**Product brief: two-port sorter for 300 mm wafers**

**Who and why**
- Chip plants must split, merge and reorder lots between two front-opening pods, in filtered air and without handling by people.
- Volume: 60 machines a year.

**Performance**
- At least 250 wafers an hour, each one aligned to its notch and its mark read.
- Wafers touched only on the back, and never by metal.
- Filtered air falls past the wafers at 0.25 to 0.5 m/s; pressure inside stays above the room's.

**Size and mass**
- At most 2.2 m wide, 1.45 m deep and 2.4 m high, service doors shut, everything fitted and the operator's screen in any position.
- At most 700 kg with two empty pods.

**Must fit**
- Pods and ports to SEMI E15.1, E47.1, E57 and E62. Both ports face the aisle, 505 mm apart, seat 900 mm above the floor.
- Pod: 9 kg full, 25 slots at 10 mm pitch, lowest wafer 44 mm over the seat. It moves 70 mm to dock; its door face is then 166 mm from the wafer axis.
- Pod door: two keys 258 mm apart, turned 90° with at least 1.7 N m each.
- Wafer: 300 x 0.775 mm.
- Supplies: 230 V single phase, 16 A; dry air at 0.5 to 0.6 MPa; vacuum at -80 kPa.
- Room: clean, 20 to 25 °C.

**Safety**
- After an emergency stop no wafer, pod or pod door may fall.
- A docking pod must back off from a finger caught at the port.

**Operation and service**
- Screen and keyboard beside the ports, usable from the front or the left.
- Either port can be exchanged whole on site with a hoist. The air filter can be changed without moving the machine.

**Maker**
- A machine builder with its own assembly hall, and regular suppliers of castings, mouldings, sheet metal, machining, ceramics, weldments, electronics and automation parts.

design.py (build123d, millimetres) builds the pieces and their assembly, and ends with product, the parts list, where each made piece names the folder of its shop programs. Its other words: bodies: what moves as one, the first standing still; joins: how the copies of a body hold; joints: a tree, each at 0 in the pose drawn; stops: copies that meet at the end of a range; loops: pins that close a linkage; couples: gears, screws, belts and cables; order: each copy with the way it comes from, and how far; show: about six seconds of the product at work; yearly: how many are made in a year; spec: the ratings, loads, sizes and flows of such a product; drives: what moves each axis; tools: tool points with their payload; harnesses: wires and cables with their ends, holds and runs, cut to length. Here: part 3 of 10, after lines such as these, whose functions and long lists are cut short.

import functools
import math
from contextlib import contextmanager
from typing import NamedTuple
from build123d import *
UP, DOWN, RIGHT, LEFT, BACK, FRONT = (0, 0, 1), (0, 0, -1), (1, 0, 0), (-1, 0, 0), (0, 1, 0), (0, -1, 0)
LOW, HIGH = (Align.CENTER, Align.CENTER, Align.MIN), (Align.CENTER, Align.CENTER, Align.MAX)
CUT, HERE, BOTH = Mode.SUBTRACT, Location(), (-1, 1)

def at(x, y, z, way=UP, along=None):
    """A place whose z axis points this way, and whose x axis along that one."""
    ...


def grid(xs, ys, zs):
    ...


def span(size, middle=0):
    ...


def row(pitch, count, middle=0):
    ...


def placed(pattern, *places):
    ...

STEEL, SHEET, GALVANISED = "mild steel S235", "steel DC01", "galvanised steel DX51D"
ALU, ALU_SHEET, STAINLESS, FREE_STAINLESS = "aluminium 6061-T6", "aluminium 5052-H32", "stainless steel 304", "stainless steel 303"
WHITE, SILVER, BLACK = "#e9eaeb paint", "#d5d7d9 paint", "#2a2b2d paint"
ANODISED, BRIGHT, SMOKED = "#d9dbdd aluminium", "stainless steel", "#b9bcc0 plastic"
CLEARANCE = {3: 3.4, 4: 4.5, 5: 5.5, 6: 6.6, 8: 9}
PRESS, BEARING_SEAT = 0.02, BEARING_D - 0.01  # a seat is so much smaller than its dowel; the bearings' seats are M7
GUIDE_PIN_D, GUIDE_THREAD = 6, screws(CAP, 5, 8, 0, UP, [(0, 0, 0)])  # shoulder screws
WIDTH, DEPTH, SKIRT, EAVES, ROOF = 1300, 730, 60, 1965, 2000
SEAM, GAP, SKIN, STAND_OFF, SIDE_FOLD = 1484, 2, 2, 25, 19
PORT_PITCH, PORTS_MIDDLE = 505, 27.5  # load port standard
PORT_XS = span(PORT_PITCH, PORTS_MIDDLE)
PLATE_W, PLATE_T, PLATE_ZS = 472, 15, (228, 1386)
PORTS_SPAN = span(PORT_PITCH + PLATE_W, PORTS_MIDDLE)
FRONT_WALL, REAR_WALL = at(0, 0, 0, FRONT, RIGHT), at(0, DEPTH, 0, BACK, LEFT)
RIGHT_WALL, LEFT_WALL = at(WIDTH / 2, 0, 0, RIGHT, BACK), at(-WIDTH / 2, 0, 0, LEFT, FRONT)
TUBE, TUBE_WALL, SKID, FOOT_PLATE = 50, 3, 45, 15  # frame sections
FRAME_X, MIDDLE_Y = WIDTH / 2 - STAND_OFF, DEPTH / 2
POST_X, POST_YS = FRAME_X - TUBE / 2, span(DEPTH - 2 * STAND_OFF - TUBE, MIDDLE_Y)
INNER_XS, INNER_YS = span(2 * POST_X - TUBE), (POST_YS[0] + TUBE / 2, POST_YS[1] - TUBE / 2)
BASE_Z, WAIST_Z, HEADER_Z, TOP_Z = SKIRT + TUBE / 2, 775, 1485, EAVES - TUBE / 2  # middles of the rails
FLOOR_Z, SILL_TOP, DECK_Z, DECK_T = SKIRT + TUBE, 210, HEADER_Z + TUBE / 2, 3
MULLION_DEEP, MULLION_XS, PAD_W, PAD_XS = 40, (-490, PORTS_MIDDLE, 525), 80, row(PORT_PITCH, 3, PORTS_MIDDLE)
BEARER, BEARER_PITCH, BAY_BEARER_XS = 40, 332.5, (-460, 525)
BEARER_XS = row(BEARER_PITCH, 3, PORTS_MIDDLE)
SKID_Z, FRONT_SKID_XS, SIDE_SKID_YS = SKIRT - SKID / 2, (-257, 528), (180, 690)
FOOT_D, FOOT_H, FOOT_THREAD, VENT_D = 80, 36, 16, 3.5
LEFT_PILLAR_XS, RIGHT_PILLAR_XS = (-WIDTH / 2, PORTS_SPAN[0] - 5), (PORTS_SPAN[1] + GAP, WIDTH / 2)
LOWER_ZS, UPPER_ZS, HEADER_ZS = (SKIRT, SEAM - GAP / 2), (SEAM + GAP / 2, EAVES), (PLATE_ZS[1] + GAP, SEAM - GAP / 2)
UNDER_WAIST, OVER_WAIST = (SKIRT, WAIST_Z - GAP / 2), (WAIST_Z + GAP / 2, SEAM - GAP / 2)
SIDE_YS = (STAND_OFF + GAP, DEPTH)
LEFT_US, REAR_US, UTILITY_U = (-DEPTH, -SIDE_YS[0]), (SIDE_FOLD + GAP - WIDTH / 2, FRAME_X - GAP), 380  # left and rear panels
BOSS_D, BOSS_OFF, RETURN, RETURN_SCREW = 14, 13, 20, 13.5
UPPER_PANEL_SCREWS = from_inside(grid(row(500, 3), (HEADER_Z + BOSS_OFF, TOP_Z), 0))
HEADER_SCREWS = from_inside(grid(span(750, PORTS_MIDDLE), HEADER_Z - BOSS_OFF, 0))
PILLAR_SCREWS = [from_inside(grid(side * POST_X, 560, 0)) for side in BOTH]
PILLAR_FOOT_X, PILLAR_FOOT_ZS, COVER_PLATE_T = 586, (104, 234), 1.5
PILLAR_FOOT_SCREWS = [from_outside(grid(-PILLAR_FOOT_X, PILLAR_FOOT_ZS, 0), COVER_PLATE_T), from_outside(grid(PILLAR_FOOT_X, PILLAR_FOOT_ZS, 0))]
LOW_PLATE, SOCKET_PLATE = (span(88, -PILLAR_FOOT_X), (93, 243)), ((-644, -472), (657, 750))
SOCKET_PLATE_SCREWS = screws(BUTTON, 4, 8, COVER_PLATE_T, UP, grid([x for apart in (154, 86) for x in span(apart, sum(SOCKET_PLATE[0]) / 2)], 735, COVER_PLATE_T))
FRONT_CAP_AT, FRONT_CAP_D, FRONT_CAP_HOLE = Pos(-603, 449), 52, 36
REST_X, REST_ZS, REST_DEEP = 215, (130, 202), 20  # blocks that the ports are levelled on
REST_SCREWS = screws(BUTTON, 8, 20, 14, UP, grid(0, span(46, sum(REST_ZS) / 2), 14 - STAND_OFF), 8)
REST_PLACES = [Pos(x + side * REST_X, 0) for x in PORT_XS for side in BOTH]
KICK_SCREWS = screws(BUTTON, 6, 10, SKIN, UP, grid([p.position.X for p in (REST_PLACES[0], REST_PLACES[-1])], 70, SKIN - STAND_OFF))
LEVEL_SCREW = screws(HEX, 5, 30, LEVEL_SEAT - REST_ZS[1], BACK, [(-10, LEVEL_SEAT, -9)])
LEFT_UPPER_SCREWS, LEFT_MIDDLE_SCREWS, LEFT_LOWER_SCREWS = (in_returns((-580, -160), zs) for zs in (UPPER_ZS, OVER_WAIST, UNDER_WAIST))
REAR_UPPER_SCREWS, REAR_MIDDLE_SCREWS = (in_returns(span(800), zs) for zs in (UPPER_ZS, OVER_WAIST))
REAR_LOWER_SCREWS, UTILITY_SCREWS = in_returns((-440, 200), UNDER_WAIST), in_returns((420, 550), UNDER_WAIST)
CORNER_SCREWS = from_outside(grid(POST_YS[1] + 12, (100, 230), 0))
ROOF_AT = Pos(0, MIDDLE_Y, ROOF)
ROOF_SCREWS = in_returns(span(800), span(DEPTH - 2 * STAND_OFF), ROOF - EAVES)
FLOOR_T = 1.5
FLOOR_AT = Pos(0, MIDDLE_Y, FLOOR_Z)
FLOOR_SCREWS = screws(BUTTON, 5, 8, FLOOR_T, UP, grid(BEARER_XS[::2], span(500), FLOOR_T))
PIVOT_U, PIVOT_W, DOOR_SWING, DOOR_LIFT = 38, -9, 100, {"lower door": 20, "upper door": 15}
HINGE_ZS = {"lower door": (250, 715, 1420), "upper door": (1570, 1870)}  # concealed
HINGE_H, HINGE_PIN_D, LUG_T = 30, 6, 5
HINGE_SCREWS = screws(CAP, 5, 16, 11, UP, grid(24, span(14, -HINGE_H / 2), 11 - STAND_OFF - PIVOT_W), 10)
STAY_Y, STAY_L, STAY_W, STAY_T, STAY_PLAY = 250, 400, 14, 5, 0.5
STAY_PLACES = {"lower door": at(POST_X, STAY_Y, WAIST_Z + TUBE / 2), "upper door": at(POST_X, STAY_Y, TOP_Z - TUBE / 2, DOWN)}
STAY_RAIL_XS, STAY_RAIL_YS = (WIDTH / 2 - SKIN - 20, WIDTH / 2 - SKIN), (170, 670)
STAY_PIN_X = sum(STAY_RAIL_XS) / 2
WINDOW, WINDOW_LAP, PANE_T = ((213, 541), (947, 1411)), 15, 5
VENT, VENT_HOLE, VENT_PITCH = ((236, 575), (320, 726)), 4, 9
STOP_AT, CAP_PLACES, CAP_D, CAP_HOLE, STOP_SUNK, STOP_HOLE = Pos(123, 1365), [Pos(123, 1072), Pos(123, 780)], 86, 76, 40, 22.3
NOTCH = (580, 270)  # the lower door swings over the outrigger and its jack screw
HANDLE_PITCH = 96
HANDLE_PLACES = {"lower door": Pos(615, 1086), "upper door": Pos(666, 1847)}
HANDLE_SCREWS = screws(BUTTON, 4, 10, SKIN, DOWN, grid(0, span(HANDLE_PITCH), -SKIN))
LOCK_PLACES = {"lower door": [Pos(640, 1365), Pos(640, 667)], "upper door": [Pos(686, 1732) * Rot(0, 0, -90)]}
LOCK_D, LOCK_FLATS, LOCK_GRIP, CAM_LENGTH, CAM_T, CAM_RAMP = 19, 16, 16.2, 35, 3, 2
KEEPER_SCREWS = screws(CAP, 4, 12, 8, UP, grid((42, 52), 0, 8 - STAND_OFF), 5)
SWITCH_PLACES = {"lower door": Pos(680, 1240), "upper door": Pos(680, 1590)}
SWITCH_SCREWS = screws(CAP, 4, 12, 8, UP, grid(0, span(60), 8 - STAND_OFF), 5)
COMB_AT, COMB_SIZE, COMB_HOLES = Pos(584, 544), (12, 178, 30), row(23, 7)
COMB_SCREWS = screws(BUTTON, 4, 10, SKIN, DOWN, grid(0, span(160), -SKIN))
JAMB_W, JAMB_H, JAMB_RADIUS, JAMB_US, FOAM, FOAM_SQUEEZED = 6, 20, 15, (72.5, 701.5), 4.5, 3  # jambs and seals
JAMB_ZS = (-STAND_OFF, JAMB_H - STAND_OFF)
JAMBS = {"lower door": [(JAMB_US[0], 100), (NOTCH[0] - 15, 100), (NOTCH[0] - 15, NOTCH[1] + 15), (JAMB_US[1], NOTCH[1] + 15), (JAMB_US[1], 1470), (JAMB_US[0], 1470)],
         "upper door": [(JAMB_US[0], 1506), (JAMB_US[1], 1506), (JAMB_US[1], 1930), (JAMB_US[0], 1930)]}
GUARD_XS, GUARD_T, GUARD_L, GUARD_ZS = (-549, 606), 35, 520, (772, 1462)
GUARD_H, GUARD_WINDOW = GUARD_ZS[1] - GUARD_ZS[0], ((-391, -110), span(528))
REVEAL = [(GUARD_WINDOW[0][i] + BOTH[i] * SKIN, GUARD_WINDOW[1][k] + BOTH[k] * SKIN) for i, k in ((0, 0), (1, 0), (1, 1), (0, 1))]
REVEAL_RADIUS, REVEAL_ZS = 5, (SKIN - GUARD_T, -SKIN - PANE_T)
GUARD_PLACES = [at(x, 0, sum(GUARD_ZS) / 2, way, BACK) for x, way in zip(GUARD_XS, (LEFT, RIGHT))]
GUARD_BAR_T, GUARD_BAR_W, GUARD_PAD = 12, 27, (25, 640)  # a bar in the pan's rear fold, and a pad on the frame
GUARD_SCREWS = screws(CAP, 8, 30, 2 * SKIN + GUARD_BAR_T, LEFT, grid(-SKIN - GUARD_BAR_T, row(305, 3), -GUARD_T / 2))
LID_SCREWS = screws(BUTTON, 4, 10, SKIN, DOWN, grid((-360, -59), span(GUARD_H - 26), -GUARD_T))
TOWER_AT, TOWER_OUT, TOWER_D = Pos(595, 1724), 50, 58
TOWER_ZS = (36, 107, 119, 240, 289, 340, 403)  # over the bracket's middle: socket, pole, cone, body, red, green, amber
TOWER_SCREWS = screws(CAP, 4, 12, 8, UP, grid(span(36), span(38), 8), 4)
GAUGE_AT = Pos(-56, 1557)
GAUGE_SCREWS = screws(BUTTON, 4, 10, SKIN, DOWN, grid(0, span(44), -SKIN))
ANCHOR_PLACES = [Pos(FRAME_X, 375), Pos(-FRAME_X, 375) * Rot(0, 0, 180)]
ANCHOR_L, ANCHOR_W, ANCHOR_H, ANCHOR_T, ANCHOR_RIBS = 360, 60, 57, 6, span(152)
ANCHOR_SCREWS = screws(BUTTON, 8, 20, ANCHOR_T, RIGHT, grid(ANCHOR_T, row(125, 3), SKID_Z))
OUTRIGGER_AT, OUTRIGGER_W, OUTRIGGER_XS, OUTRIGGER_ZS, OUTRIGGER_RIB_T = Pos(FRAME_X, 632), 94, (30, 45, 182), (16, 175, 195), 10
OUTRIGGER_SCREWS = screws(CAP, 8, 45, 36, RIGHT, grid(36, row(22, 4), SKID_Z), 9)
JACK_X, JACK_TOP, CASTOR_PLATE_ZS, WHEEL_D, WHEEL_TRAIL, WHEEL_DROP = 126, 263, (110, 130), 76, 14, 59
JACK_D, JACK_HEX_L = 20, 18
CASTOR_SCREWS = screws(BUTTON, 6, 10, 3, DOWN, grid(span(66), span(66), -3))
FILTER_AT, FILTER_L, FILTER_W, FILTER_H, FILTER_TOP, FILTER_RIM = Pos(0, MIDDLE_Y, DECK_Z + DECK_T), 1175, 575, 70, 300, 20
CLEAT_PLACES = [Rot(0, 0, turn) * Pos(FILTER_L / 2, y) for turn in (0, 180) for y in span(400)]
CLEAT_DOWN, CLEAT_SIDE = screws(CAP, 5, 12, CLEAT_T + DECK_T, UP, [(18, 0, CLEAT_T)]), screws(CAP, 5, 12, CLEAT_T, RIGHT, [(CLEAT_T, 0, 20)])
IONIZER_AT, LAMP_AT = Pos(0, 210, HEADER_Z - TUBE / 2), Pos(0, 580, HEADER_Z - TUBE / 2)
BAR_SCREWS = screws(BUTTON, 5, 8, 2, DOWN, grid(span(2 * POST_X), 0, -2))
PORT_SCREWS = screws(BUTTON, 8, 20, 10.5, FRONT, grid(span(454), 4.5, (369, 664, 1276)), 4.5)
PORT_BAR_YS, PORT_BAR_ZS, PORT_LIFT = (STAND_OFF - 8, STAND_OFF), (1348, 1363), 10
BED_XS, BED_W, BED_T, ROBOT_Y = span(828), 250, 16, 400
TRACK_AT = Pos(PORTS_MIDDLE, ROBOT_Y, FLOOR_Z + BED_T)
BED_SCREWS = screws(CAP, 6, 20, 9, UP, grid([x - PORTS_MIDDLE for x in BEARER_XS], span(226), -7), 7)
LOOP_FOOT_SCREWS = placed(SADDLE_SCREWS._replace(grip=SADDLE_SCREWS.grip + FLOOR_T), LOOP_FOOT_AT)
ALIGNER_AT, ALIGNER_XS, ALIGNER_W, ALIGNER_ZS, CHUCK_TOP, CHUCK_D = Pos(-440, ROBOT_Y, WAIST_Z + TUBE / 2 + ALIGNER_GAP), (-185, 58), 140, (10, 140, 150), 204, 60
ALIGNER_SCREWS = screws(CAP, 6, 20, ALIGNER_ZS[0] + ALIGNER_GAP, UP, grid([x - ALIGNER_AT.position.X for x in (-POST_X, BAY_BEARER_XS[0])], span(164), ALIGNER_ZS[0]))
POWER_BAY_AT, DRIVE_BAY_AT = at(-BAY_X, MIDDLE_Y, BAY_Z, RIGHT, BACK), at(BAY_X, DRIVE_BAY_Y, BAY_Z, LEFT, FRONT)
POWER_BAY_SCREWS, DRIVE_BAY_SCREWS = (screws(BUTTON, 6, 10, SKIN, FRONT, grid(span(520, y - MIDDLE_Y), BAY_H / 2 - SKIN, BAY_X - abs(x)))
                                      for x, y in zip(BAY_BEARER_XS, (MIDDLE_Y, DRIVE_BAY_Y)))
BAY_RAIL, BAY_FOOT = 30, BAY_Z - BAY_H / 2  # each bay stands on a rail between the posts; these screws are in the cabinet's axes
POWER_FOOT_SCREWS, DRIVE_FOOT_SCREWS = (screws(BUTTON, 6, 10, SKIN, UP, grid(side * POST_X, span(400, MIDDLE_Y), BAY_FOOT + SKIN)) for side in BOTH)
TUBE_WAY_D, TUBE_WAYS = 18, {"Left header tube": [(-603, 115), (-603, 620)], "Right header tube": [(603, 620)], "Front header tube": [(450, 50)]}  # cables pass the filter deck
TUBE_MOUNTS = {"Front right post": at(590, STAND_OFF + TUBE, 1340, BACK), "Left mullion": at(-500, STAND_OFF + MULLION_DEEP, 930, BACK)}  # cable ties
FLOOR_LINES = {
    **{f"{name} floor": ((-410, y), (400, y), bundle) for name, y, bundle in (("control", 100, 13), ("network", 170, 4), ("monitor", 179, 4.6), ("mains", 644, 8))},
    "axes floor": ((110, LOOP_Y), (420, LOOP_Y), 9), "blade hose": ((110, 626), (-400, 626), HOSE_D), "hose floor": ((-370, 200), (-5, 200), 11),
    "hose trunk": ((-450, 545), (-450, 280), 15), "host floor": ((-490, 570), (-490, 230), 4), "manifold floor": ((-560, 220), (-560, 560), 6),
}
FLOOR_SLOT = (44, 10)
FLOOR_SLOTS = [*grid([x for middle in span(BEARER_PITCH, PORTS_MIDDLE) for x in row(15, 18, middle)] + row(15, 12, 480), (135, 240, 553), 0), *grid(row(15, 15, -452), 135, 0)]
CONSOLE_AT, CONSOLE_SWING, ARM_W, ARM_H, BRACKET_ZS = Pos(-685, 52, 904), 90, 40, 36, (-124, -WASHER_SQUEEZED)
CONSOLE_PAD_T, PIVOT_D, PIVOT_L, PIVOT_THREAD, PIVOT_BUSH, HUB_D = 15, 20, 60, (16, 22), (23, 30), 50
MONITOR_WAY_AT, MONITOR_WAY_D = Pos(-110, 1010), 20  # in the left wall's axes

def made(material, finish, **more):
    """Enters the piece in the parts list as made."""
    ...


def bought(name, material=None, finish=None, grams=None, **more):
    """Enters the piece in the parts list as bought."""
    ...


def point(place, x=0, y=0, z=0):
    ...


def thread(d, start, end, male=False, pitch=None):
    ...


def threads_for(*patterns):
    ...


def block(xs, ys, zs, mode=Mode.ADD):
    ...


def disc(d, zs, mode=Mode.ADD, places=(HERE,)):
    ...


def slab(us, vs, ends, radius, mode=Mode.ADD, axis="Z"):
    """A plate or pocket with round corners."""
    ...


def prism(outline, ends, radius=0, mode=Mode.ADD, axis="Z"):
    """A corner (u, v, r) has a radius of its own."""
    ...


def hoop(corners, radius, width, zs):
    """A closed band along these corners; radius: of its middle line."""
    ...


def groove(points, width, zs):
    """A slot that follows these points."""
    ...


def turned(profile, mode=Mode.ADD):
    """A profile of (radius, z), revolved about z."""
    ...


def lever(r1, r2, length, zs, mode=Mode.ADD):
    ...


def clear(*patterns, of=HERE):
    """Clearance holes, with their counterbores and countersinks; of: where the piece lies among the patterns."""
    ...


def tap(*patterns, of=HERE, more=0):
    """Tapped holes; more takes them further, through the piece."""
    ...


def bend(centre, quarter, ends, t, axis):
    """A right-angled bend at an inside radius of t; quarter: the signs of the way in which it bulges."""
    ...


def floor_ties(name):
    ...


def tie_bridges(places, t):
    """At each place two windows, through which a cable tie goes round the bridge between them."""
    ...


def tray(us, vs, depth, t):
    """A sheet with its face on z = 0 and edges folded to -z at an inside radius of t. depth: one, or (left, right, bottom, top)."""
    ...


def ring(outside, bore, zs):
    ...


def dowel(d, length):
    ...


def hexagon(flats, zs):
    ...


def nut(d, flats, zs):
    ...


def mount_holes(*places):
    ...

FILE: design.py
# ======== Frame

def frame_screws():
    """Every pattern that passes or enters the frame, in the cabinet's axes."""
    front = [UPPER_PANEL_SCREWS, HEADER_SCREWS, *PILLAR_SCREWS, *PILLAR_FOOT_SCREWS, KICK_SCREWS, placed(REST_SCREWS, *REST_PLACES)]
    right = [placed(HINGE_SCREWS, *[Pos(PIVOT_U, z, PIVOT_W) for zs in HINGE_ZS.values() for z in zs]),
             placed(KEEPER_SCREWS, *sum(LOCK_PLACES.values(), [])), placed(SWITCH_SCREWS, *SWITCH_PLACES.values()), CORNER_SCREWS]
    left = [LEFT_UPPER_SCREWS, LEFT_MIDDLE_SCREWS, LEFT_LOWER_SCREWS]
    rear = [REAR_UPPER_SCREWS, REAR_MIDDLE_SCREWS, REAR_LOWER_SCREWS, UTILITY_SCREWS]
    walls = [placed(p, wall) for wall, patterns in ((FRONT_WALL, front), (RIGHT_WALL, right), (LEFT_WALL, left), (REAR_WALL, rear)) for p in patterns]
    return [*walls, placed(ROOF_SCREWS, ROOF_AT), placed(FLOOR_SCREWS, FLOOR_AT), placed(ANCHOR_SCREWS, *ANCHOR_PLACES),
            placed(OUTRIGGER_SCREWS, OUTRIGGER_AT), placed(CLEAT_DOWN, *[FILTER_AT * p for p in CLEAT_PLACES]), placed(BAR_SCREWS, IONIZER_AT, LAMP_AT),
            placed(BED_SCREWS, TRACK_AT), LOOP_FOOT_SCREWS, placed(ALIGNER_SCREWS, ALIGNER_AT),
            placed(POWER_BAY_SCREWS, POWER_BAY_AT), placed(DRIVE_BAY_SCREWS, DRIVE_BAY_AT), POWER_FOOT_SCREWS, DRIVE_FOOT_SCREWS,
            placed(GUIDE_THREAD, *STAY_PLACES.values())]


class Member(NamedTuple):
    """A frame tube: its section, its length along its own z, and the places of its copies."""
    section: tuple
    length: float
    places: list
    wall: float = TUBE_WALL  # None for a solid bar


def upright(x, y, zs, section=(TUBE, TUBE)):
    return Member(section, zs[1] - zs[0], [Pos(x, y, zs[0])])


def lengthwise(y, z, xs=INNER_XS, section=(TUBE, TUBE)):
    return Member(section, xs[1] - xs[0], [at(xs[0], y, z, RIGHT, BACK)])


def crosswise(xs, z, ys=INNER_YS, section=(TUBE, TUBE)):
    return Member(section, ys[1] - ys[0], [at(*p, BACK, RIGHT) for p in grid(xs, ys[0], z)])


POST_ZS, MULLION_ZS, MULLION_Y = (SKIRT + FOOT_PLATE, EAVES - FOOT_PLATE), (SILL_TOP, HEADER_Z - TUBE / 2), STAND_OFF + MULLION_DEEP / 2
MEMBERS = {
    "Front left post": upright(-POST_X, POST_YS[0], POST_ZS),
    "Front right post": upright(POST_X, POST_YS[0], POST_ZS),
    "Rear left post": upright(-POST_X, POST_YS[1], (SKIRT, POST_ZS[1])),
    "Rear right post": upright(POST_X, POST_YS[1], (SKIRT, POST_ZS[1])),
    "Front base tube": lengthwise(POST_YS[0], BASE_Z),
    "Sill tube": lengthwise(POST_YS[0], (FLOOR_Z + SILL_TOP) / 2, section=(TUBE, SILL_TOP - FLOOR_Z))._replace(wall=5),
    "Front header tube": lengthwise(POST_YS[0], HEADER_Z),
    "Front top tube": lengthwise(POST_YS[0], TOP_Z),
    "Rear base tube": lengthwise(POST_YS[1], BASE_Z),
    "Rear waist tube": lengthwise(POST_YS[1], WAIST_Z),
    "Rear header tube": lengthwise(POST_YS[1], HEADER_Z),
    "Rear top tube": lengthwise(POST_YS[1], TOP_Z),
    "Side base tube": crosswise(span(2 * POST_X), BASE_Z),
    "Left waist tube": crosswise(-POST_X, WAIST_Z),
    "Left header tube": crosswise(-POST_X, HEADER_Z),
    "Side top tube": crosswise(span(2 * POST_X), TOP_Z),
    "Right waist tube": crosswise(POST_X, WAIST_Z),
    "Right header tube": crosswise(POST_X, HEADER_Z),
    "Left mullion": upright(MULLION_XS[0], MULLION_Y, MULLION_ZS, (120, MULLION_DEEP)),
    "Middle mullion": upright(MULLION_XS[1], MULLION_Y, MULLION_ZS, (PAD_W, MULLION_DEEP)),
    "Right mullion": upright(MULLION_XS[2], MULLION_Y, MULLION_ZS, (60, MULLION_DEEP)),
    "Track bearer": crosswise(BEARER_XS, FLOOR_Z - BEARER / 2, section=(BEARER, BEARER))._replace(wall=None),  # their tops are milled to one plane after welding
    "Bay bearer": crosswise(BAY_BEARER_XS, WAIST_Z, (STAND_OFF + MULLION_DEEP, INNER_YS[1])),
    "Bay rail": crosswise(span(2 * POST_X), BAY_FOOT - BAY_RAIL / 2, section=(BAY_RAIL, BAY_RAIL)),
    "Front skid": lengthwise(STAND_OFF + SKID / 2, SKID_Z, FRONT_SKID_XS, (SKID, SKID)),
    "Left skid": crosswise(SKID / 2 - FRAME_X, SKID_Z, (SIDE_SKID_YS[0], 600), (SKID, SKID))._replace(wall=None),
    "Right skid": crosswise(FRAME_X - SKID / 2, SKID_Z, SIDE_SKID_YS, (SKID, SKID))._replace(wall=None),
}
FOOT_PLACES = [Pos(-POST_X, POST_YS[0]), Pos(POST_X, POST_YS[0]), *[Pos(x, POST_YS[1]) for x in span(1020)]]  # rear feet


def frame_tube(name):
    """A length of tube with the holes of the screws that meet it."""
    (w, h), length, places, wall = MEMBERS[name]
    with BuildPart() as part:
        if wall:
            slab(span(w), span(h), (0, length), 2 * wall)
            slab(span(w - 2 * wall), span(h - 2 * wall), (0, length), wall, CUT)
        else:
            block(span(w), span(h), (0, length))
        plain = len(part.faces())
        for pattern in frame_screws():
            passes = pattern.grip == TUBE
            seats = [(seat, point(seat, z=-1 if passes else -pattern.grip - 1)) for seat in placed(pattern, *[place.inverse() for place in places]).seats]
            if mine := [seat for seat, (x, y, z) in seats if abs(x) < w / 2 and abs(y) < h / 2 and 0 < z < length]:
                (clear if passes else tap)(pattern._replace(seats=mine))
        if name == "Rear base tube":  # the studs of the rear feet rise into it
            disc(18, span(10, SKIRT), CUT, [places[0].inverse() * p for p in FOOT_PLACES[2:]])
        if name in TUBE_WAYS:
            disc(TUBE_WAY_D, span(TUBE, HEADER_Z), CUT, [places[0].inverse() * Pos(*p) for p in TUBE_WAYS[name]])
        if name in TUBE_MOUNTS:
            mount_holes(places[0].inverse() * TUBE_MOUNTS[name])
        if len(part.faces()) == plain:  # a tube without other holes is vented for welding
            disc(VENT_D, (-wall, 0), CUT, [at(0, h / 2, length / 2, BACK)])
    return part.part


@made(STEEL, SILVER)
def make_front_left_post():
    return frame_tube("Front left post")


@made(STEEL, SILVER)
def make_front_right_post():
    return frame_tube("Front right post")


@made(STEEL, SILVER)
def make_rear_left_post():
    return frame_tube("Rear left post")


@made(STEEL, SILVER)
def make_rear_right_post():
    return frame_tube("Rear right post")


@made(STEEL, SILVER)
def make_front_base_tube():
    return frame_tube("Front base tube")


@made(STEEL, SILVER)
def make_sill_tube():
    return frame_tube("Sill tube")


@made(STEEL, SILVER)
def make_front_header_tube():
    return frame_tube("Front header tube")


@made(STEEL, SILVER)
def make_front_top_tube():
    return frame_tube("Front top tube")


@made(STEEL, SILVER)
def make_rear_base_tube():
    return frame_tube("Rear base tube")


@made(STEEL, SILVER)
def make_rear_waist_tube():
    return frame_tube("Rear waist tube")


@made(STEEL, SILVER)
def make_rear_header_tube():
    return frame_tube("Rear header tube")


@made(STEEL, SILVER)
def make_rear_top_tube():
    return frame_tube("Rear top tube")


@made(STEEL, SILVER)
def make_side_base_tube():
    return frame_tube("Side base tube")


@made(STEEL, SILVER)
def make_left_waist_tube():
    return frame_tube("Left waist tube")


@made(STEEL, SILVER)
def make_left_header_tube():
    return frame_tube("Left header tube")


@made(STEEL, SILVER)
def make_side_top_tube():
    return frame_tube("Side top tube")


@made(STEEL, SILVER)
def make_right_waist_tube():
    return frame_tube("Right waist tube")


@made(STEEL, SILVER)
def make_right_header_tube():
    return frame_tube("Right header tube")


@made(STEEL, SILVER)
def make_left_mullion():
    return frame_tube("Left mullion")


@made(STEEL, SILVER)
def make_middle_mullion():
    return frame_tube("Middle mullion")


@made(STEEL, SILVER)
def make_right_mullion():
    return frame_tube("Right mullion")


@made(STEEL, SILVER)
def make_track_bearer():
    return frame_tube("Track bearer")


@made(STEEL, SILVER)
def make_bay_bearer():
    return frame_tube("Bay bearer")


@made(STEEL, SILVER)
def make_bay_rail():
    return frame_tube("Bay rail")


@made(STEEL, SILVER)
def make_front_skid():
    return frame_tube("Front skid")


@made(STEEL, SILVER)
def make_left_skid():
    return frame_tube("Left skid")


@made(STEEL, SILVER)
def make_right_skid():
    return frame_tube("Right skid")


def post_plate():
    with BuildPart() as part:
        slab(span(TUBE), span(TUBE), (0, FOOT_PLATE), 2 * TUBE_WALL)
        disc(FOOT_THREAD, (0, FOOT_PLATE), CUT)  # M16
    return part.part


@made(STEEL, SILVER)
def make_foot_plate():
    return post_plate()


@made(STEEL, SILVER)
def make_lifting_plate():
    """It shuts a post's top and, with the roof off, takes an eye bolt DIN 580 M16."""
    return post_plate()


@bought("ISO4035 M16")
def make_foot_nut():
    return nut(FOOT_THREAD, 24, (0, 8))


@bought("ribbed end plug for square tube 45 x 45 x 3", "LDPE", "#d5d7d9 plastic", 14)
def make_skid_plug():
    inside = SKID - 2 * TUBE_WALL
    with BuildPart() as part:
        slab(span(SKID), span(SKID), (0, 3), 2 * TUBE_WALL)
        slab(span(inside - 4), span(inside - 4), (-15, 0), 2)
        for z in row(4, 3, -8):
            slab(span(inside + 0.08), span(inside + 0.08), span(1.5, z), TUBE_WALL + 0.04)
        slab(span(inside - 8), span(inside - 8), (-15, 0), 1, CUT)
    return part.part


@bought("levelling foot M16 x 60, stainless base 80, 800 kg", STAINLESS, BRIGHT, 520, threads=thread(16, (0, 0, FOOT_H), (0, 0, FOOT_H + 60), True))
def make_levelling_foot():
    with BuildPart() as part:
        turned([(0, 0), (FOOT_D / 2 - 2, 0), (FOOT_D / 2, 3), (FOOT_D / 2, 10), (FOOT_D / 2 - 6, 17), (16, 26), (0, 26)])
        hexagon(24, (26, FOOT_H))
        disc(16, (FOOT_H, FOOT_H + 60))
    return part.part


def port_pad(x):
    """Its face takes the port plates: six M8 to a port."""
    with BuildPart() as part:
        block(span(PAD_W), (PLATE_T, STAND_OFF), (0, PLATE_ZS[1] - PLATE_ZS[0]))
        tap(placed(PORT_SCREWS, *[Pos(port, 0) for port in PORT_XS]), of=Pos(x, 0, PLATE_ZS[0]))
    return part.part


@made(STEEL, SILVER)
def make_side_port_pad():
    return port_pad(PAD_XS[0])


@made(STEEL, SILVER)
def make_middle_port_pad():
    return port_pad(PAD_XS[1])


@made(STEEL, SILVER)
def make_port_bar():
    """Between two pads; a port's stud hooks behind it."""
    with BuildPart() as part:
        block(span(PORT_PITCH - PAD_W), PORT_BAR_YS, PORT_BAR_ZS)
    return part.part


@made(STEEL, WHITE)
def make_middle_strip():
    with BuildPart() as part:
        block(span(20), (0, PLATE_T), (0, PLATE_ZS[1] - PLATE_ZS[0]))
    return part.part


@made(STEEL, SILVER)
def make_filter_deck():
    """The ledge that a fan filter unit of 1175 x 575 seals on."""
    with BuildPart() as part:
        block(span(2 * FRAME_X - 12), span(DEPTH - 2 * STAND_OFF - 12), (-DECK_T, 0))
        slab(span(FILTER_L - 2 * FILTER_RIM), span(FILTER_W - 2 * FILTER_RIM), (-DECK_T, 0), 5, CUT)
        for x, y, _ in grid(span(2 * POST_X), POST_YS, 0):
            block(span(TUBE + 1, x), span(TUBE + 1, y - MIDDLE_Y), (-DECK_T, 0), CUT)
        disc(TUBE_WAY_D + 5, (-DECK_T, 0), CUT, [(x, y - MIDDLE_Y) for ways in TUBE_WAYS.values() for x, y in ways])
        clear(placed(CLEAT_DOWN, *CLEAT_PLACES))
    return part.part


@made(STAINLESS, BRIGHT)
def make_floor_plate():
    """The clean air leaves by its slots."""
    bed = (FLOOR_AT.inverse() * TRACK_AT).position
    with BuildPart() as part:
        with BuildSketch():
            RectangleRounded(2 * FRAME_X - 14, INNER_YS[1] - INNER_YS[0] - 4, 3)
            with Locations(*[(x, y - MIDDLE_Y) for x, y, _ in FLOOR_SLOTS]):
                SlotOverall(*FLOOR_SLOT, rotation=90, mode=CUT)
        extrude(amount=FLOOR_T)
        tie_bridges([FLOOR_AT.inverse() * place for name in FLOOR_LINES for place in floor_ties(name)], FLOOR_T)
        slab((bed.X + BED_XS[0] - 2, bed.X + BED_XS[1] + 2), span(BED_W + 4, bed.Y), (0, FLOOR_T), 3, CUT)
        clear(FLOOR_SCREWS, placed(LOOP_FOOT_SCREWS, FLOOR_AT.inverse()))
    return part.part


# ======== Skin

@made(STEEL, WHITE)
def make_panel_boss():
    return ring(BOSS_D, 5, (-STAND_OFF, -SKIN))  # tapped M5


@made(STEEL, WHITE)
def make_panel_spacer():
    return ring(BOSS_D, CLEARANCE[5], (-STAND_OFF, -SKIN))


def returned_tray(us, vs, sides=SIDE_FOLD, deep=STAND_OFF):
    """Its bottom and top folds turn in again, and lie on the frame."""
    tray(us, vs, (sides, sides, deep - 2 * SKIN, deep - 2 * SKIN), SKIN)
    ends = (us[0] + SKIN + 0.3, us[1] - SKIN - 0.3)
    for edge, out in zip(vs, BOTH):
        bend((edge - out * 2 * SKIN, 2 * SKIN - deep), (out, -1), ends, SKIN, "X")
        block(ends, (edge - out * 2 * SKIN, edge - out * RETURN), (-deep, SKIN - deep))


def guard_screws_on(side):
    return placed(GUARD_SCREWS, FRONT_WALL.inverse() * GUARD_PLACES[side])


def louvres(middle, columns, rows):
    with BuildSketch() as sketch:
        with Locations(middle):
            with GridLocations(160, 18, columns, rows):
                SlotOverall(145, 9)
    extrude(sketch.sketch, -SKIN, mode=CUT)


@made(SHEET, WHITE)
def make_upper_front_panel():
    with BuildPart() as part:
        tray(span(WIDTH), UPPER_ZS, (STAND_OFF, STAND_OFF, STAND_OFF - 1, STAND_OFF - 1), SKIN)
        tap(placed(TOWER_SCREWS, TOWER_AT))
        disc(14, (-SKIN, 0), CUT, [TOWER_AT])  # the tower's cable
    return part.part


@made(SHEET, WHITE)
def make_header_strip():
    with BuildPart() as part:
        tray((PORTS_SPAN[0] + 4, PORTS_SPAN[1]), HEADER_ZS, STAND_OFF - 1, SKIN)
    return part.part


@bought("foam tape 9 x 3, closed cell, self-adhesive", "EPDM foam", "grey rubber", 4)
def make_header_seal():
    """It lies on the port plates' top edges."""
    with BuildPart() as part:
        block((PORTS_SPAN[0] + 8, PORTS_SPAN[1] - 4), (PLATE_ZS[1], PLATE_ZS[1] + 3), (-14, -5))
    return part.part

@made(SHEET, WHITE)
def make_left_pillar():
    with BuildPart() as part:
        tray(LEFT_PILLAR_XS, LOWER_ZS, (STAND_OFF, PLATE_T - 1, STAND_OFF - 1, STAND_OFF - 1), SKIN)
        clear(PILLAR_FOOT_SCREWS[0], guard_screws_on(0))
        tap(SOCKET_PLATE_SCREWS)
        slab(span(80, sum(SOCKET_PLATE[0]) / 2), (675, 720), (-SKIN, 0), 4, CUT)  # hand hole behind the cover plate
        disc(FRONT_CAP_HOLE, (-SKIN, 0), CUT, [FRONT_CAP_AT])
    return part.part


@made(SHEET, WHITE)
def make_right_pillar():
    with BuildPart() as part:
        tray(RIGHT_PILLAR_XS, LOWER_ZS, (PLATE_T - 1, STAND_OFF, STAND_OFF - 1, STAND_OFF - 1), SKIN)
        clear(PILLAR_FOOT_SCREWS[1], guard_screws_on(1))
    return part.part


@made(SHEET, "#dcdddf paint")
def make_low_cover_plate():
    with BuildPart() as part:
        slab(*LOW_PLATE, (0, COVER_PLATE_T), 2)
        clear(PILLAR_FOOT_SCREWS[0])
    return part.part


@made(SHEET, "#dcdddf paint")
def make_cable_cover_plate():
    with BuildPart() as part:
        slab(*SOCKET_PLATE, (0, COVER_PLATE_T), 2)
        clear(SOCKET_PLATE_SCREWS)
    return part.part


def hole_plug(head, height, hole):
    r = hole / 2 - 0.05
    with BuildPart() as part:
        turned([(0, height), (head / 2 - 2, height), (head / 2, height - 2), (head / 2, 0), (r, 0), (r, -SKIN), (r + 0.5, -SKIN - 0.1),
                (r - 0.5, -9), (r - 1.3, -9), (r - 1.3, height - 2), (0, height - 2)])
        with PolarLocations(r, 8):
            Box(6, 3, 9, align=HIGH, mode=CUT)  # slits between the fingers
    return part.part


@bought("snap-in cover cap for a hole of 36, head 52", "PA6", "white plastic", 12)
def make_front_cap():
    return hole_plug(FRONT_CAP_D, 14, FRONT_CAP_HOLE)


@bought("snap-in hole plug 76, flat head 86", "PA6", "#e4e5e6 plastic", 18)
def make_door_cap():
    return hole_plug(CAP_D, 3, CAP_HOLE)


@made(SHEET, SILVER)
def make_kick_plate():
    with BuildPart() as part:
        block(PORTS_SPAN, (SKIRT, PLATE_ZS[0] - 1), (-STAND_OFF, SKIN - STAND_OFF))
        clear(KICK_SCREWS, placed(REST_SCREWS._replace(sunk=0), *REST_PLACES))
    return part.part


@made(ALU, ANODISED)
def make_port_rest():
    with BuildPart() as part:
        slab(span(30), REST_ZS, (SKIN - STAND_OFF, SKIN - STAND_OFF + REST_DEEP), 3)
        clear(REST_SCREWS)
        tap(LEVEL_SCREW)
    return part.part


@made(SHEET, SILVER)
def make_roof():
    with BuildPart() as part:
        returned_tray(span(2 * FRAME_X), span(DEPTH - 2 * STAND_OFF), ROOF - EAVES, ROOF - EAVES)
        for x in span(2 * FRAME_X - 2 * SKIN - 6):
            block(span(6, x), span(DEPTH), (EAVES - ROOF, EAVES - ROOF + 2 * SKIN), CUT)  # reliefs
        louvres((0, 0), 4, 22)  # air intake
        clear(ROOF_SCREWS)
    return part.part


@made(SHEET, WHITE)
def make_left_upper_panel():
    with BuildPart() as part:
        returned_tray(LEFT_US, UPPER_ZS)
        clear(LEFT_UPPER_SCREWS, placed(GAUGE_SCREWS, GAUGE_AT))
        disc(14, (-SKIN, 0), CUT, [GAUGE_AT])
    return part.part


@made(SHEET, WHITE)
def make_left_middle_panel():
    with BuildPart() as part:
        returned_tray(LEFT_US, OVER_WAIST)
        clear(LEFT_MIDDLE_SCREWS)
        disc(MONITOR_WAY_D, (-SKIN, 0), CUT, [MONITOR_WAY_AT])
        u, v, _ = point(LEFT_WALL.inverse() * CONSOLE_AT)
        block((u - HUB_D / 2 - 1, LEFT_US[1]), (OVER_WAIST[0], v + BRACKET_ZS[1] + 1), (-STAND_OFF, 0), CUT)
    return part.part


@made(SHEET, WHITE)
def make_left_lower_panel():
    with BuildPart() as part:
        returned_tray(LEFT_US, UNDER_WAIST)
        louvres((-MIDDLE_Y, 320), 3, 5)
        clear(LEFT_LOWER_SCREWS)
    return part.part


@made(SHEET, WHITE)
def make_rear_upper_panel():
    with BuildPart() as part:
        returned_tray(REAR_US, UPPER_ZS)
        clear(REAR_UPPER_SCREWS)
    return part.part


@made(SHEET, WHITE)
def make_rear_middle_panel():
    with BuildPart() as part:
        returned_tray(REAR_US, OVER_WAIST)
        clear(REAR_MIDDLE_SCREWS)
    return part.part


@made(SHEET, WHITE)
def make_rear_lower_panel():
    with BuildPart() as part:
        returned_tray((REAR_US[0], UTILITY_U - GAP), UNDER_WAIST)
        clear(REAR_LOWER_SCREWS)
    return part.part


@bought("differential pressure display 0 to 25 Pa, 24 V", "ABS", "#cfd1d3 plastic", 90, threads=threads_for(GAUGE_SCREWS))
def make_pressure_display():
    with BuildPart() as part:
        slab(span(50), span(64), (0, 38), 3)
        slab(span(38), (0, 24), (37.5, 38), 1, CUT)
        tap(GAUGE_SCREWS)
    return part.part


# ======== Service doors

def lock_hole():
    with BuildSketch() as sketch:
        Circle(LOCK_D / 2 + 0.1)
        Rectangle(LOCK_D + 1, LOCK_FLATS + 0.2, mode=Mode.INTERSECT)
    return sketch.sketch


def door_holes(door):
    for place in LOCK_PLACES[door]:
        extrude(place * lock_hole(), -SKIN, mode=CUT)
    clear(placed(HANDLE_SCREWS, HANDLE_PLACES[door]))


def vent_holes():
    (u0, u1), (v0, v1) = VENT
    return grid(row(VENT_PITCH, (u1 - u0) // VENT_PITCH, (u0 + u1) / 2), row(VENT_PITCH, (v1 - v0) // VENT_PITCH, (v0 + v1) / 2), 0)


@made(SHEET, WHITE)
def make_lower_door():
    (u0, u1), (v0, v1) = VENT
    with BuildPart() as part:
        tray(SIDE_YS, LOWER_ZS, SIDE_FOLD, SKIN)
        block((NOTCH[0], DEPTH), (SKIRT, NOTCH[1]), (-SIDE_FOLD, 0), CUT)
        slab(*WINDOW, (-SKIN, 0), 18, CUT)
        disc(CAP_HOLE, (-SKIN, 0), CUT, [STOP_AT, *CAP_PLACES])
        door_holes("lower door")
        clear(placed(COMB_SCREWS, COMB_AT))
        block(*VENT, (-SKIN, 0), CUT)
        field = Face(Wire.make_polygon([(u0, v0), (u1, v0), (u1, v1), (u0, v1)]), [Wire.make_circle(VENT_HOLE / 2, Plane(p)) for p in vent_holes()])
        extrude(field, SKIN, dir=DOWN)
    return part.part


@made(SHEET, WHITE)
def make_upper_door():
    with BuildPart() as part:
        tray(SIDE_YS, UPPER_ZS, SIDE_FOLD, SKIN)
        door_holes("upper door")
    return part.part


@made(SHEET, WHITE)
def make_corner_panel():
    with BuildPart() as part:
        tray((NOTCH[0] + GAP, DEPTH), (SKIRT, NOTCH[1] - GAP), SIDE_FOLD, SKIN)
        clear(CORNER_SCREWS)
    return part.part


@made(STAINLESS, BRIGHT)
def make_hinge_block():
    """About the pin, with its top on y = 0. Its neck clears the door's front fold, as the stay stops the door first."""
    seat, fold = -STAND_OFF - PIVOT_W, PIVOT_U - SIDE_YS[0] - SKIN
    tip, swing = SIDE_FOLD + PIVOT_W, math.radians(DOOR_SWING + 4)
    neck = -(fold * math.sin(swing) + tip * math.cos(swing))
    with BuildPart() as part:
        prism([(-5, 5), (31, 5), (31, seat), (17, seat), (17, neck, 4.5), (5, neck), (0, -5, 4.5), (-5, -5)], (-HINGE_H, 0), 2, axis="Y")
        disc(HINGE_PIN_D - PRESS, (-HINGE_H, 0), CUT, [at(0, 0, 0, BACK)])
        clear(HINGE_SCREWS)
    return part.part


@bought("ISO2338 6x24")
def make_hinge_pin():
    return dowel(6, 24)


@made(STEEL, WHITE)
def make_hinge_lug():
    with BuildPart() as part:
        fold, face = SIDE_YS[0] + SKIN - PIVOT_U, -SKIN - PIVOT_W
        prism([(fold, -8), (fold, face - 2), (fold + 2, face), (14, face), (14, -1), (7, -8)], (0, LUG_T), axis="Y")
        disc(HINGE_PIN_D + 0.2, (0, LUG_T), CUT, [at(0, 0, 0, BACK)])
    return part.part


def stay_pin_y(swing):
    """Where the stay's pin lies along the rail when the door is open so far."""
    x, y, _ = point(Rot(0, 0, swing), POST_X - WIDTH / 2 - PIVOT_W, STAY_Y - PIVOT_U)
    return PIVOT_U + y + math.sqrt(STAY_L ** 2 - (x + WIDTH / 2 + PIVOT_W - STAY_PIN_X) ** 2)


@made(STEEL, WHITE)
def make_stay_rail():
    """Welded on edge, it stiffens the door; the front end of its slot is the door's stop."""
    play = 0.3
    with BuildPart() as part:
        block(STAY_RAIL_XS, STAY_RAIL_YS, span(STAY_T))
        groove([(STAY_PIN_X, stay_pin_y(DOOR_SWING) + play / 2), (STAY_PIN_X, stay_pin_y(0) + 3)], GUIDE_PIN_D + play, span(STAY_T))
    return part.part


@made(STAINLESS, BRIGHT)
def make_door_stay():
    with BuildPart() as part:
        lever(STAY_W / 2, STAY_W / 2, STAY_L, span(STAY_T))
        disc(GUIDE_PIN_D + 0.2, span(STAY_T), CUT)
        disc(GUIDE_THREAD.d, span(STAY_T), CUT, [(STAY_L, 0)])  # M5
    return part.part


@bought("shoulder screw 6 x 6, M5, 12.9", "alloy steel 12.9", "blackened steel", 5, threads=thread(GUIDE_THREAD.d, (0, 0, 0), (0, 0, -GUIDE_THREAD.length), True))
def make_shoulder_screw():
    return shoulder_screw(GUIDE_PIN_D, STAY_T + 2 * STAY_PLAY, GUIDE_THREAD.d, GUIDE_THREAD.length, 10, 4)


def jamb(door):
    """Flat bar on edge, welded round the door's opening."""
    return hoop(JAMBS[door], JAMB_RADIUS, JAMB_W, JAMB_ZS)


def door_seal(door):
    return hoop(JAMBS[door], JAMB_RADIUS, JAMB_W, (JAMB_ZS[1], JAMB_ZS[1] + FOAM))


@made(STEEL, SILVER)
def make_lower_jamb():
    return jamb("lower door")


@made(STEEL, SILVER)
def make_upper_jamb():
    return jamb("upper door")


@bought("foam tape 6 x 4.5, closed cell, self-adhesive, 4 m", "EPDM foam", "grey rubber", 14)
def make_lower_door_seal():
    return door_seal("lower door")


@bought("foam tape 6 x 4.5, closed cell, self-adhesive, 2.1 m", "EPDM foam", "grey rubber", 8)
def make_upper_door_seal():
    return door_seal("upper door")


@bought("earthing stud M5 x 12 with a flange of 12, for welding, copper plated", STEEL, "copper", 2.5, threads=thread(5, (0, 0, 1), (0, 0, 12), True))
def make_earth_stud():
    with BuildPart() as part:
        turned([(0, 0), (6, 0), (6, 1), (2.5, 1), (2.5, 11.5), (2, 12), (0, 12)])
    return part.part


@bought("nut M5 with captive toothed lock washer, zinc plated", "steel", "zinc steel", 1.5, threads=thread(5, (0, 0, 1), (0, 0, 5)))
def make_earth_nut():
    with BuildPart() as part:
        disc(10, (0, 1))
        with PolarLocations(5, 10):
            Box(1.6, 1.2, 1, align=LOW, mode=CUT)
        hexagon(8, (1, 5))
        disc(5, (0, 5), CUT)
    return part.part


@made("PC ESD", "#96999d plastic")
def make_door_pane():
    with BuildPart() as part:
        slab(*[(a - WINDOW_LAP, b + WINDOW_LAP) for a, b in WINDOW], (-SKIN - PANE_T, -SKIN), 20)
    return part.part


@bought("bow handle 96, bar 10, M4", STAINLESS, BRIGHT, 80, threads=threads_for(HANDLE_SCREWS))
def make_door_handle():
    with BuildPart() as part:
        with BuildLine(Plane.YZ):
            FilletPolyline((-HANDLE_PITCH / 2, 0), (-HANDLE_PITCH / 2, 22), (HANDLE_PITCH / 2, 22), (HANDLE_PITCH / 2, 0), radius=9)
        with BuildSketch(Plane((0, -HANDLE_PITCH / 2, 0))):
            Circle(5)
        sweep()
        tap(HANDLE_SCREWS)
    return part.part


LOCK = "cam lock 19 x 16, head 28, cam 35, keyed alike"


@bought(LOCK, "zinc", "chrome", 24, threads=thread(LOCK_D, (0, 0, 0), (0, 0, -16), True, 1))
def make_lock_barrel():
    with BuildPart() as part:
        disc(LOCK_D, (0.2 - LOCK_GRIP, 0))
        block(span(LOCK_D), span(LOCK_FLATS), (-LOCK_GRIP, 0), Mode.INTERSECT)
        turned([(0, 0), (14, 0), (14, 3), (11, 7), (0, 7)])
        disc(13.1, (-LOCK_GRIP, 7), CUT)
    return part.part


@bought(LOCK, "zinc", "zinc steel", 28)
def make_lock_cam():
    with BuildPart() as part:
        disc(13, (-LOCK_GRIP, 7))
        block(span(2.3), span(7.8), (-6, 7), CUT)  # keyway
        ramp = [(3, -LOCK_GRIP), (8, -LOCK_GRIP - CAM_RAMP), (8, -LOCK_GRIP - CAM_T)]  # it draws the door onto its seal
        prism(ramp + [(-y, z) for y, z in reversed(ramp)], (-8, CAM_LENGTH), axis="X")
        hexagon(8, (-LOCK_GRIP - CAM_T - 3, -LOCK_GRIP - CAM_T))
    return part.part


@bought(LOCK, "zinc steel", "zinc steel", 3, threads=thread(LOCK_D, (0, 0, -SKIN), (0, 0, -SKIN - 3), pitch=1))
def make_lock_nut():
    return nut(LOCK_D, 22, (-SKIN - 3, -SKIN))


@made(STAINLESS, BRIGHT)
def make_lock_keeper():
    with BuildPart() as part:
        prism([(22, -12), (58, -12), (58, -STAND_OFF), (37, -STAND_OFF), (37, -LOCK_GRIP), (22, -LOCK_GRIP)], span(20), axis="Y")
        clear(KEEPER_SCREWS)
    return part.part


@bought("coded magnetic safety switch 24 V, 2 NC", "PA6-GF30", "red plastic", 60)
def make_door_switch():
    with BuildPart() as part:
        slab(span(25), span(78), (-STAND_OFF, 13 - STAND_OFF), 3)
        clear(SWITCH_SCREWS)
    return part.part


@bought("coded magnet for a safety switch, self-adhesive", "PA6-GF30", "red plastic", 30)
def make_door_magnet():
    with BuildPart() as part:
        slab(span(25), span(78), (-SKIN - 8, -SKIN), 3)
    return part.part


@made(ALU, "#b8643c paint")
def make_stop_cup():
    """It sinks the emergency button below the door's face."""
    r = CAP_HOLE / 2 - 0.1
    with BuildPart() as part:
        turned([(STOP_HOLE / 2, -STOP_SUNK), (r - 2, -STOP_SUNK), (r - 2, 2), (CAP_D / 2 + 1, 2), (CAP_D / 2 + 1, 0), (r, 0), (r, -STOP_SUNK - 2), (STOP_HOLE / 2, -STOP_SUNK - 2)])
    return part.part


EMERGENCY = "emergency stop button for a hole of 22, mushroom 40, turn to release, two break contacts"


@bought(EMERGENCY, "PA6", "black plastic", 14, threads=thread(22, (0, 0, -13), (0, 0, -0.5), True, 1.5))
def make_emergency_body():
    with BuildPart() as part:
        disc(29.5, (0, 11))
        disc(22, (-20, 0))
        disc(16.1, (-5, 11), CUT)
    return part.part


@bought(EMERGENCY, "PA6", "red plastic", 14)
def make_emergency_head():
    with BuildPart() as part:
        turned([(0, 0), (8, 0), (8, 20), (14, 20), (20, 28), (20, 35), (14, 39), (0, 39)])
    return part.part


@bought(EMERGENCY, "PA6", "grey plastic", 32, threads=thread(22, (0, 0, -8), (0, 0, -2), pitch=1.5))
def make_emergency_contacts():
    with BuildPart() as part:
        disc(29, (-22, -2))
        block(span(20), span(38), (-47, -22))
        disc(22, (-20.5, -2), CUT)
    return part.part


@made(ALU, ANODISED)
def make_hose_comb():
    with BuildPart() as part:
        block(span(COMB_SIZE[0]), span(COMB_SIZE[1]), (0, COMB_SIZE[2]))
        disc(9, span(COMB_SIZE[0]), CUT, [at(0, v, 21, RIGHT) for v in COMB_HOLES])
        tap(COMB_SCREWS)
    return part.part


# ======== Guards

@made(SHEET, WHITE)
def make_guard_pan():
    with BuildPart() as part:
        tray((-GUARD_L, 0), span(GUARD_H), GUARD_T, SKIN)
        slab(*GUARD_WINDOW, (-SKIN, 0), 2, CUT)
        disc(CLEARANCE[LID_SCREWS.d], (-SKIN, 0), CUT, [point(seat) for seat in LID_SCREWS.seats])  # they place the bosses for welding
        clear(GUARD_SCREWS)
    return part.part


@made(STEEL, WHITE)
def make_guard_bar():
    """It is welded to the pan's top and bottom folds, which then carry a side load on edge."""
    with BuildPart() as part:
        block((-SKIN - GUARD_BAR_T, -SKIN), span(GUARD_H - 2 * SKIN), span(GUARD_BAR_W, -GUARD_T / 2))
        clear(GUARD_SCREWS)
    return part.part


@made(STEEL, SILVER)
def make_guard_pad():
    """It is welded to the frame; the guard's screws clamp the pillar against it."""
    with BuildPart() as part:
        block((SKIN, STAND_OFF), span(GUARD_PAD[1]), span(GUARD_PAD[0], -GUARD_T / 2))
        tap(GUARD_SCREWS, more=STAND_OFF)
    return part.part


@made(SHEET, WHITE)
def make_guard_lid():
    with BuildPart() as part:
        slab((SKIN + 0.3 - GUARD_L, -SKIN - 0.3), span(GUARD_H - 2 * SKIN - 0.6), (-GUARD_T, SKIN - GUARD_T), 1)
        slab(*GUARD_WINDOW, (-GUARD_T, 0), 2, CUT)
        clear(LID_SCREWS)
    return part.part


@made(STEEL, WHITE)
def make_guard_boss():
    return ring(BOSS_D, 4, (SKIN - GUARD_T, -SKIN))  # tapped M4


@made("PC ESD", SMOKED)
def make_guard_pane():
    with BuildPart() as part:
        slab(*[(a - WINDOW_LAP, b + WINDOW_LAP) for a, b in GUARD_WINDOW], (-SKIN - PANE_T, -SKIN), 5)
    return part.part


@made(STEEL, "#3c3e40 paint")
def make_guard_reveal():
    return hoop(REVEAL, REVEAL_RADIUS, SKIN, REVEAL_ZS)


# ======== Signal tower: origin on the wall, y up

TOWER = "light tower 58 mm, 3 segments, wall bracket, LED 24 V"
TOWER_AXIS = at(0, 0, TOWER_OUT, BACK)


@bought(TOWER, "ABS", "white plastic", 260)
def make_tower_body():
    socket, pole, cone, top = TOWER_ZS[:4]
    with BuildPart() as part:
        slab(span(52), span(54), (0, 12), 8)
        slab(span(26), (-21, 21), (12, TOWER_OUT), 4)
        disc(27, (-21, socket), places=[TOWER_AXIS])
        disc(22, (socket, pole), places=[TOWER_AXIS])
        with Locations(TOWER_AXIS * Pos(0, 0, pole)):
            Cone(12, TOWER_D / 2, cone - pole, align=LOW)
        disc(TOWER_D, (cone, top), places=[TOWER_AXIS])
        clear(TOWER_SCREWS)
    return part.part


def tower_lens(tier):
    with BuildPart() as part:
        disc(TOWER_D, TOWER_ZS[3 + tier:5 + tier], places=[TOWER_AXIS])
        chamfer(part.edges().filter_by(GeomType.CIRCLE), 0.8)
    return part.part


@bought(TOWER, "PC", "#d9502c plastic", 60)
def make_red_tower_lens():
    return tower_lens(0)


@bought(TOWER, "PC", "#5fcb7d plastic", 60)
def make_green_tower_lens():
    return tower_lens(1)


@bought(TOWER, "PC", "#d2a545 plastic", 70)
def make_amber_tower_lens():
    return tower_lens(2)


# ======== Floor brackets and outrigger

@made(STEEL, SILVER)
def make_floor_bracket():
    with BuildPart() as part:
        prism([(0, 0), (ANCHOR_W, 0), (ANCHOR_W, ANCHOR_T), (ANCHOR_T, ANCHOR_T), (ANCHOR_T, ANCHOR_H), (0, ANCHOR_H)], span(ANCHOR_L), axis="Y")
        disc(14, (0, ANCHOR_T), CUT, grid(36, row(125, 3), 0))  # for M12 floor anchors
        clear(ANCHOR_SCREWS)
    return part.part


@made(STEEL, SILVER)
def make_floor_bracket_rib():
    with BuildPart() as part:
        prism([(ANCHOR_T, ANCHOR_T), (ANCHOR_W - 4, ANCHOR_T), (ANCHOR_W - 4, ANCHOR_T + 4), (ANCHOR_T + 4, ANCHOR_H - 2), (ANCHOR_T, ANCHOR_H - 2)], span(ANCHOR_T), axis="Y")
    return part.part


@made(STEEL, SILVER)
def make_outrigger_upright():
    with BuildPart() as part:
        block(OUTRIGGER_XS[:2], span(OUTRIGGER_W), OUTRIGGER_ZS[:2])
        clear(OUTRIGGER_SCREWS)
    return part.part


@made(STEEL, SILVER)
def make_outrigger_heel():
    with BuildPart() as part:
        block((0, OUTRIGGER_XS[0]), span(OUTRIGGER_W), (OUTRIGGER_ZS[0], SKIRT - 4))
        clear(OUTRIGGER_SCREWS)
    return part.part


@made(STEEL, SILVER, threads=thread(JACK_D, (JACK_X, 0, OUTRIGGER_ZS[1]), (JACK_X, 0, OUTRIGGER_ZS[2])))
def make_outrigger_arm():
    with BuildPart() as part:
        block(OUTRIGGER_XS[::2], span(OUTRIGGER_W), OUTRIGGER_ZS[1:])
        fillet(part.edges().filter_by(Axis.Z).group_by(Axis.X)[-1], 10)
        disc(JACK_D, OUTRIGGER_ZS[1:], CUT, [(JACK_X, 0)])
    return part.part


@made(STEEL, SILVER)
def make_outrigger_rib():
    x, z = OUTRIGGER_XS[1], OUTRIGGER_ZS[1]
    with BuildPart() as part:
        prism([(x, z), (x + 50, z), (x + 50, z - 6), (x + 14, z - 66), (x, z - 66)], span(OUTRIGGER_RIB_T), axis="Y")
    return part.part


@made("steel C45", "zinc steel", threads=thread(JACK_D, (0, 0, 1), (0, 0, JACK_TOP - CASTOR_PLATE_ZS[0] - JACK_HEX_L), True))
def make_jack_screw():
    length = JACK_TOP - CASTOR_PLATE_ZS[0]
    with BuildPart() as part:
        disc(JACK_D, (1, length - JACK_HEX_L))
        hexagon(14, (length - JACK_HEX_L, length))
    return part.part


@bought("ISO4035 M20")
def make_jack_nut():
    return nut(20, 30, (0, 10))


@made(STEEL, SILVER, threads=thread(JACK_D, (0, 0, 0), (0, 0, 20)))
def make_castor_plate():
    thick = CASTOR_PLATE_ZS[1] - CASTOR_PLATE_ZS[0]
    with BuildPart() as part:
        slab(span(OUTRIGGER_W), span(OUTRIGGER_W), (0, thick), 14)
        disc(JACK_D, (0, thick), CUT)
        tap(CASTOR_SCREWS, more=6)
    return part.part


CASTOR = "swivel castor, top plate 82 x 82, 76 x 32 nylon, brake, 200 kg"


@bought(CASTOR, "zinc steel", "zinc steel", 190)
def make_castor_head():
    with BuildPart() as part:
        slab(span(82), span(82), (-3, 0), 8)
        disc(60, (-8, -3))
        disc(12, (-16, -8))  # king pin
        clear(CASTOR_SCREWS)
    return part.part
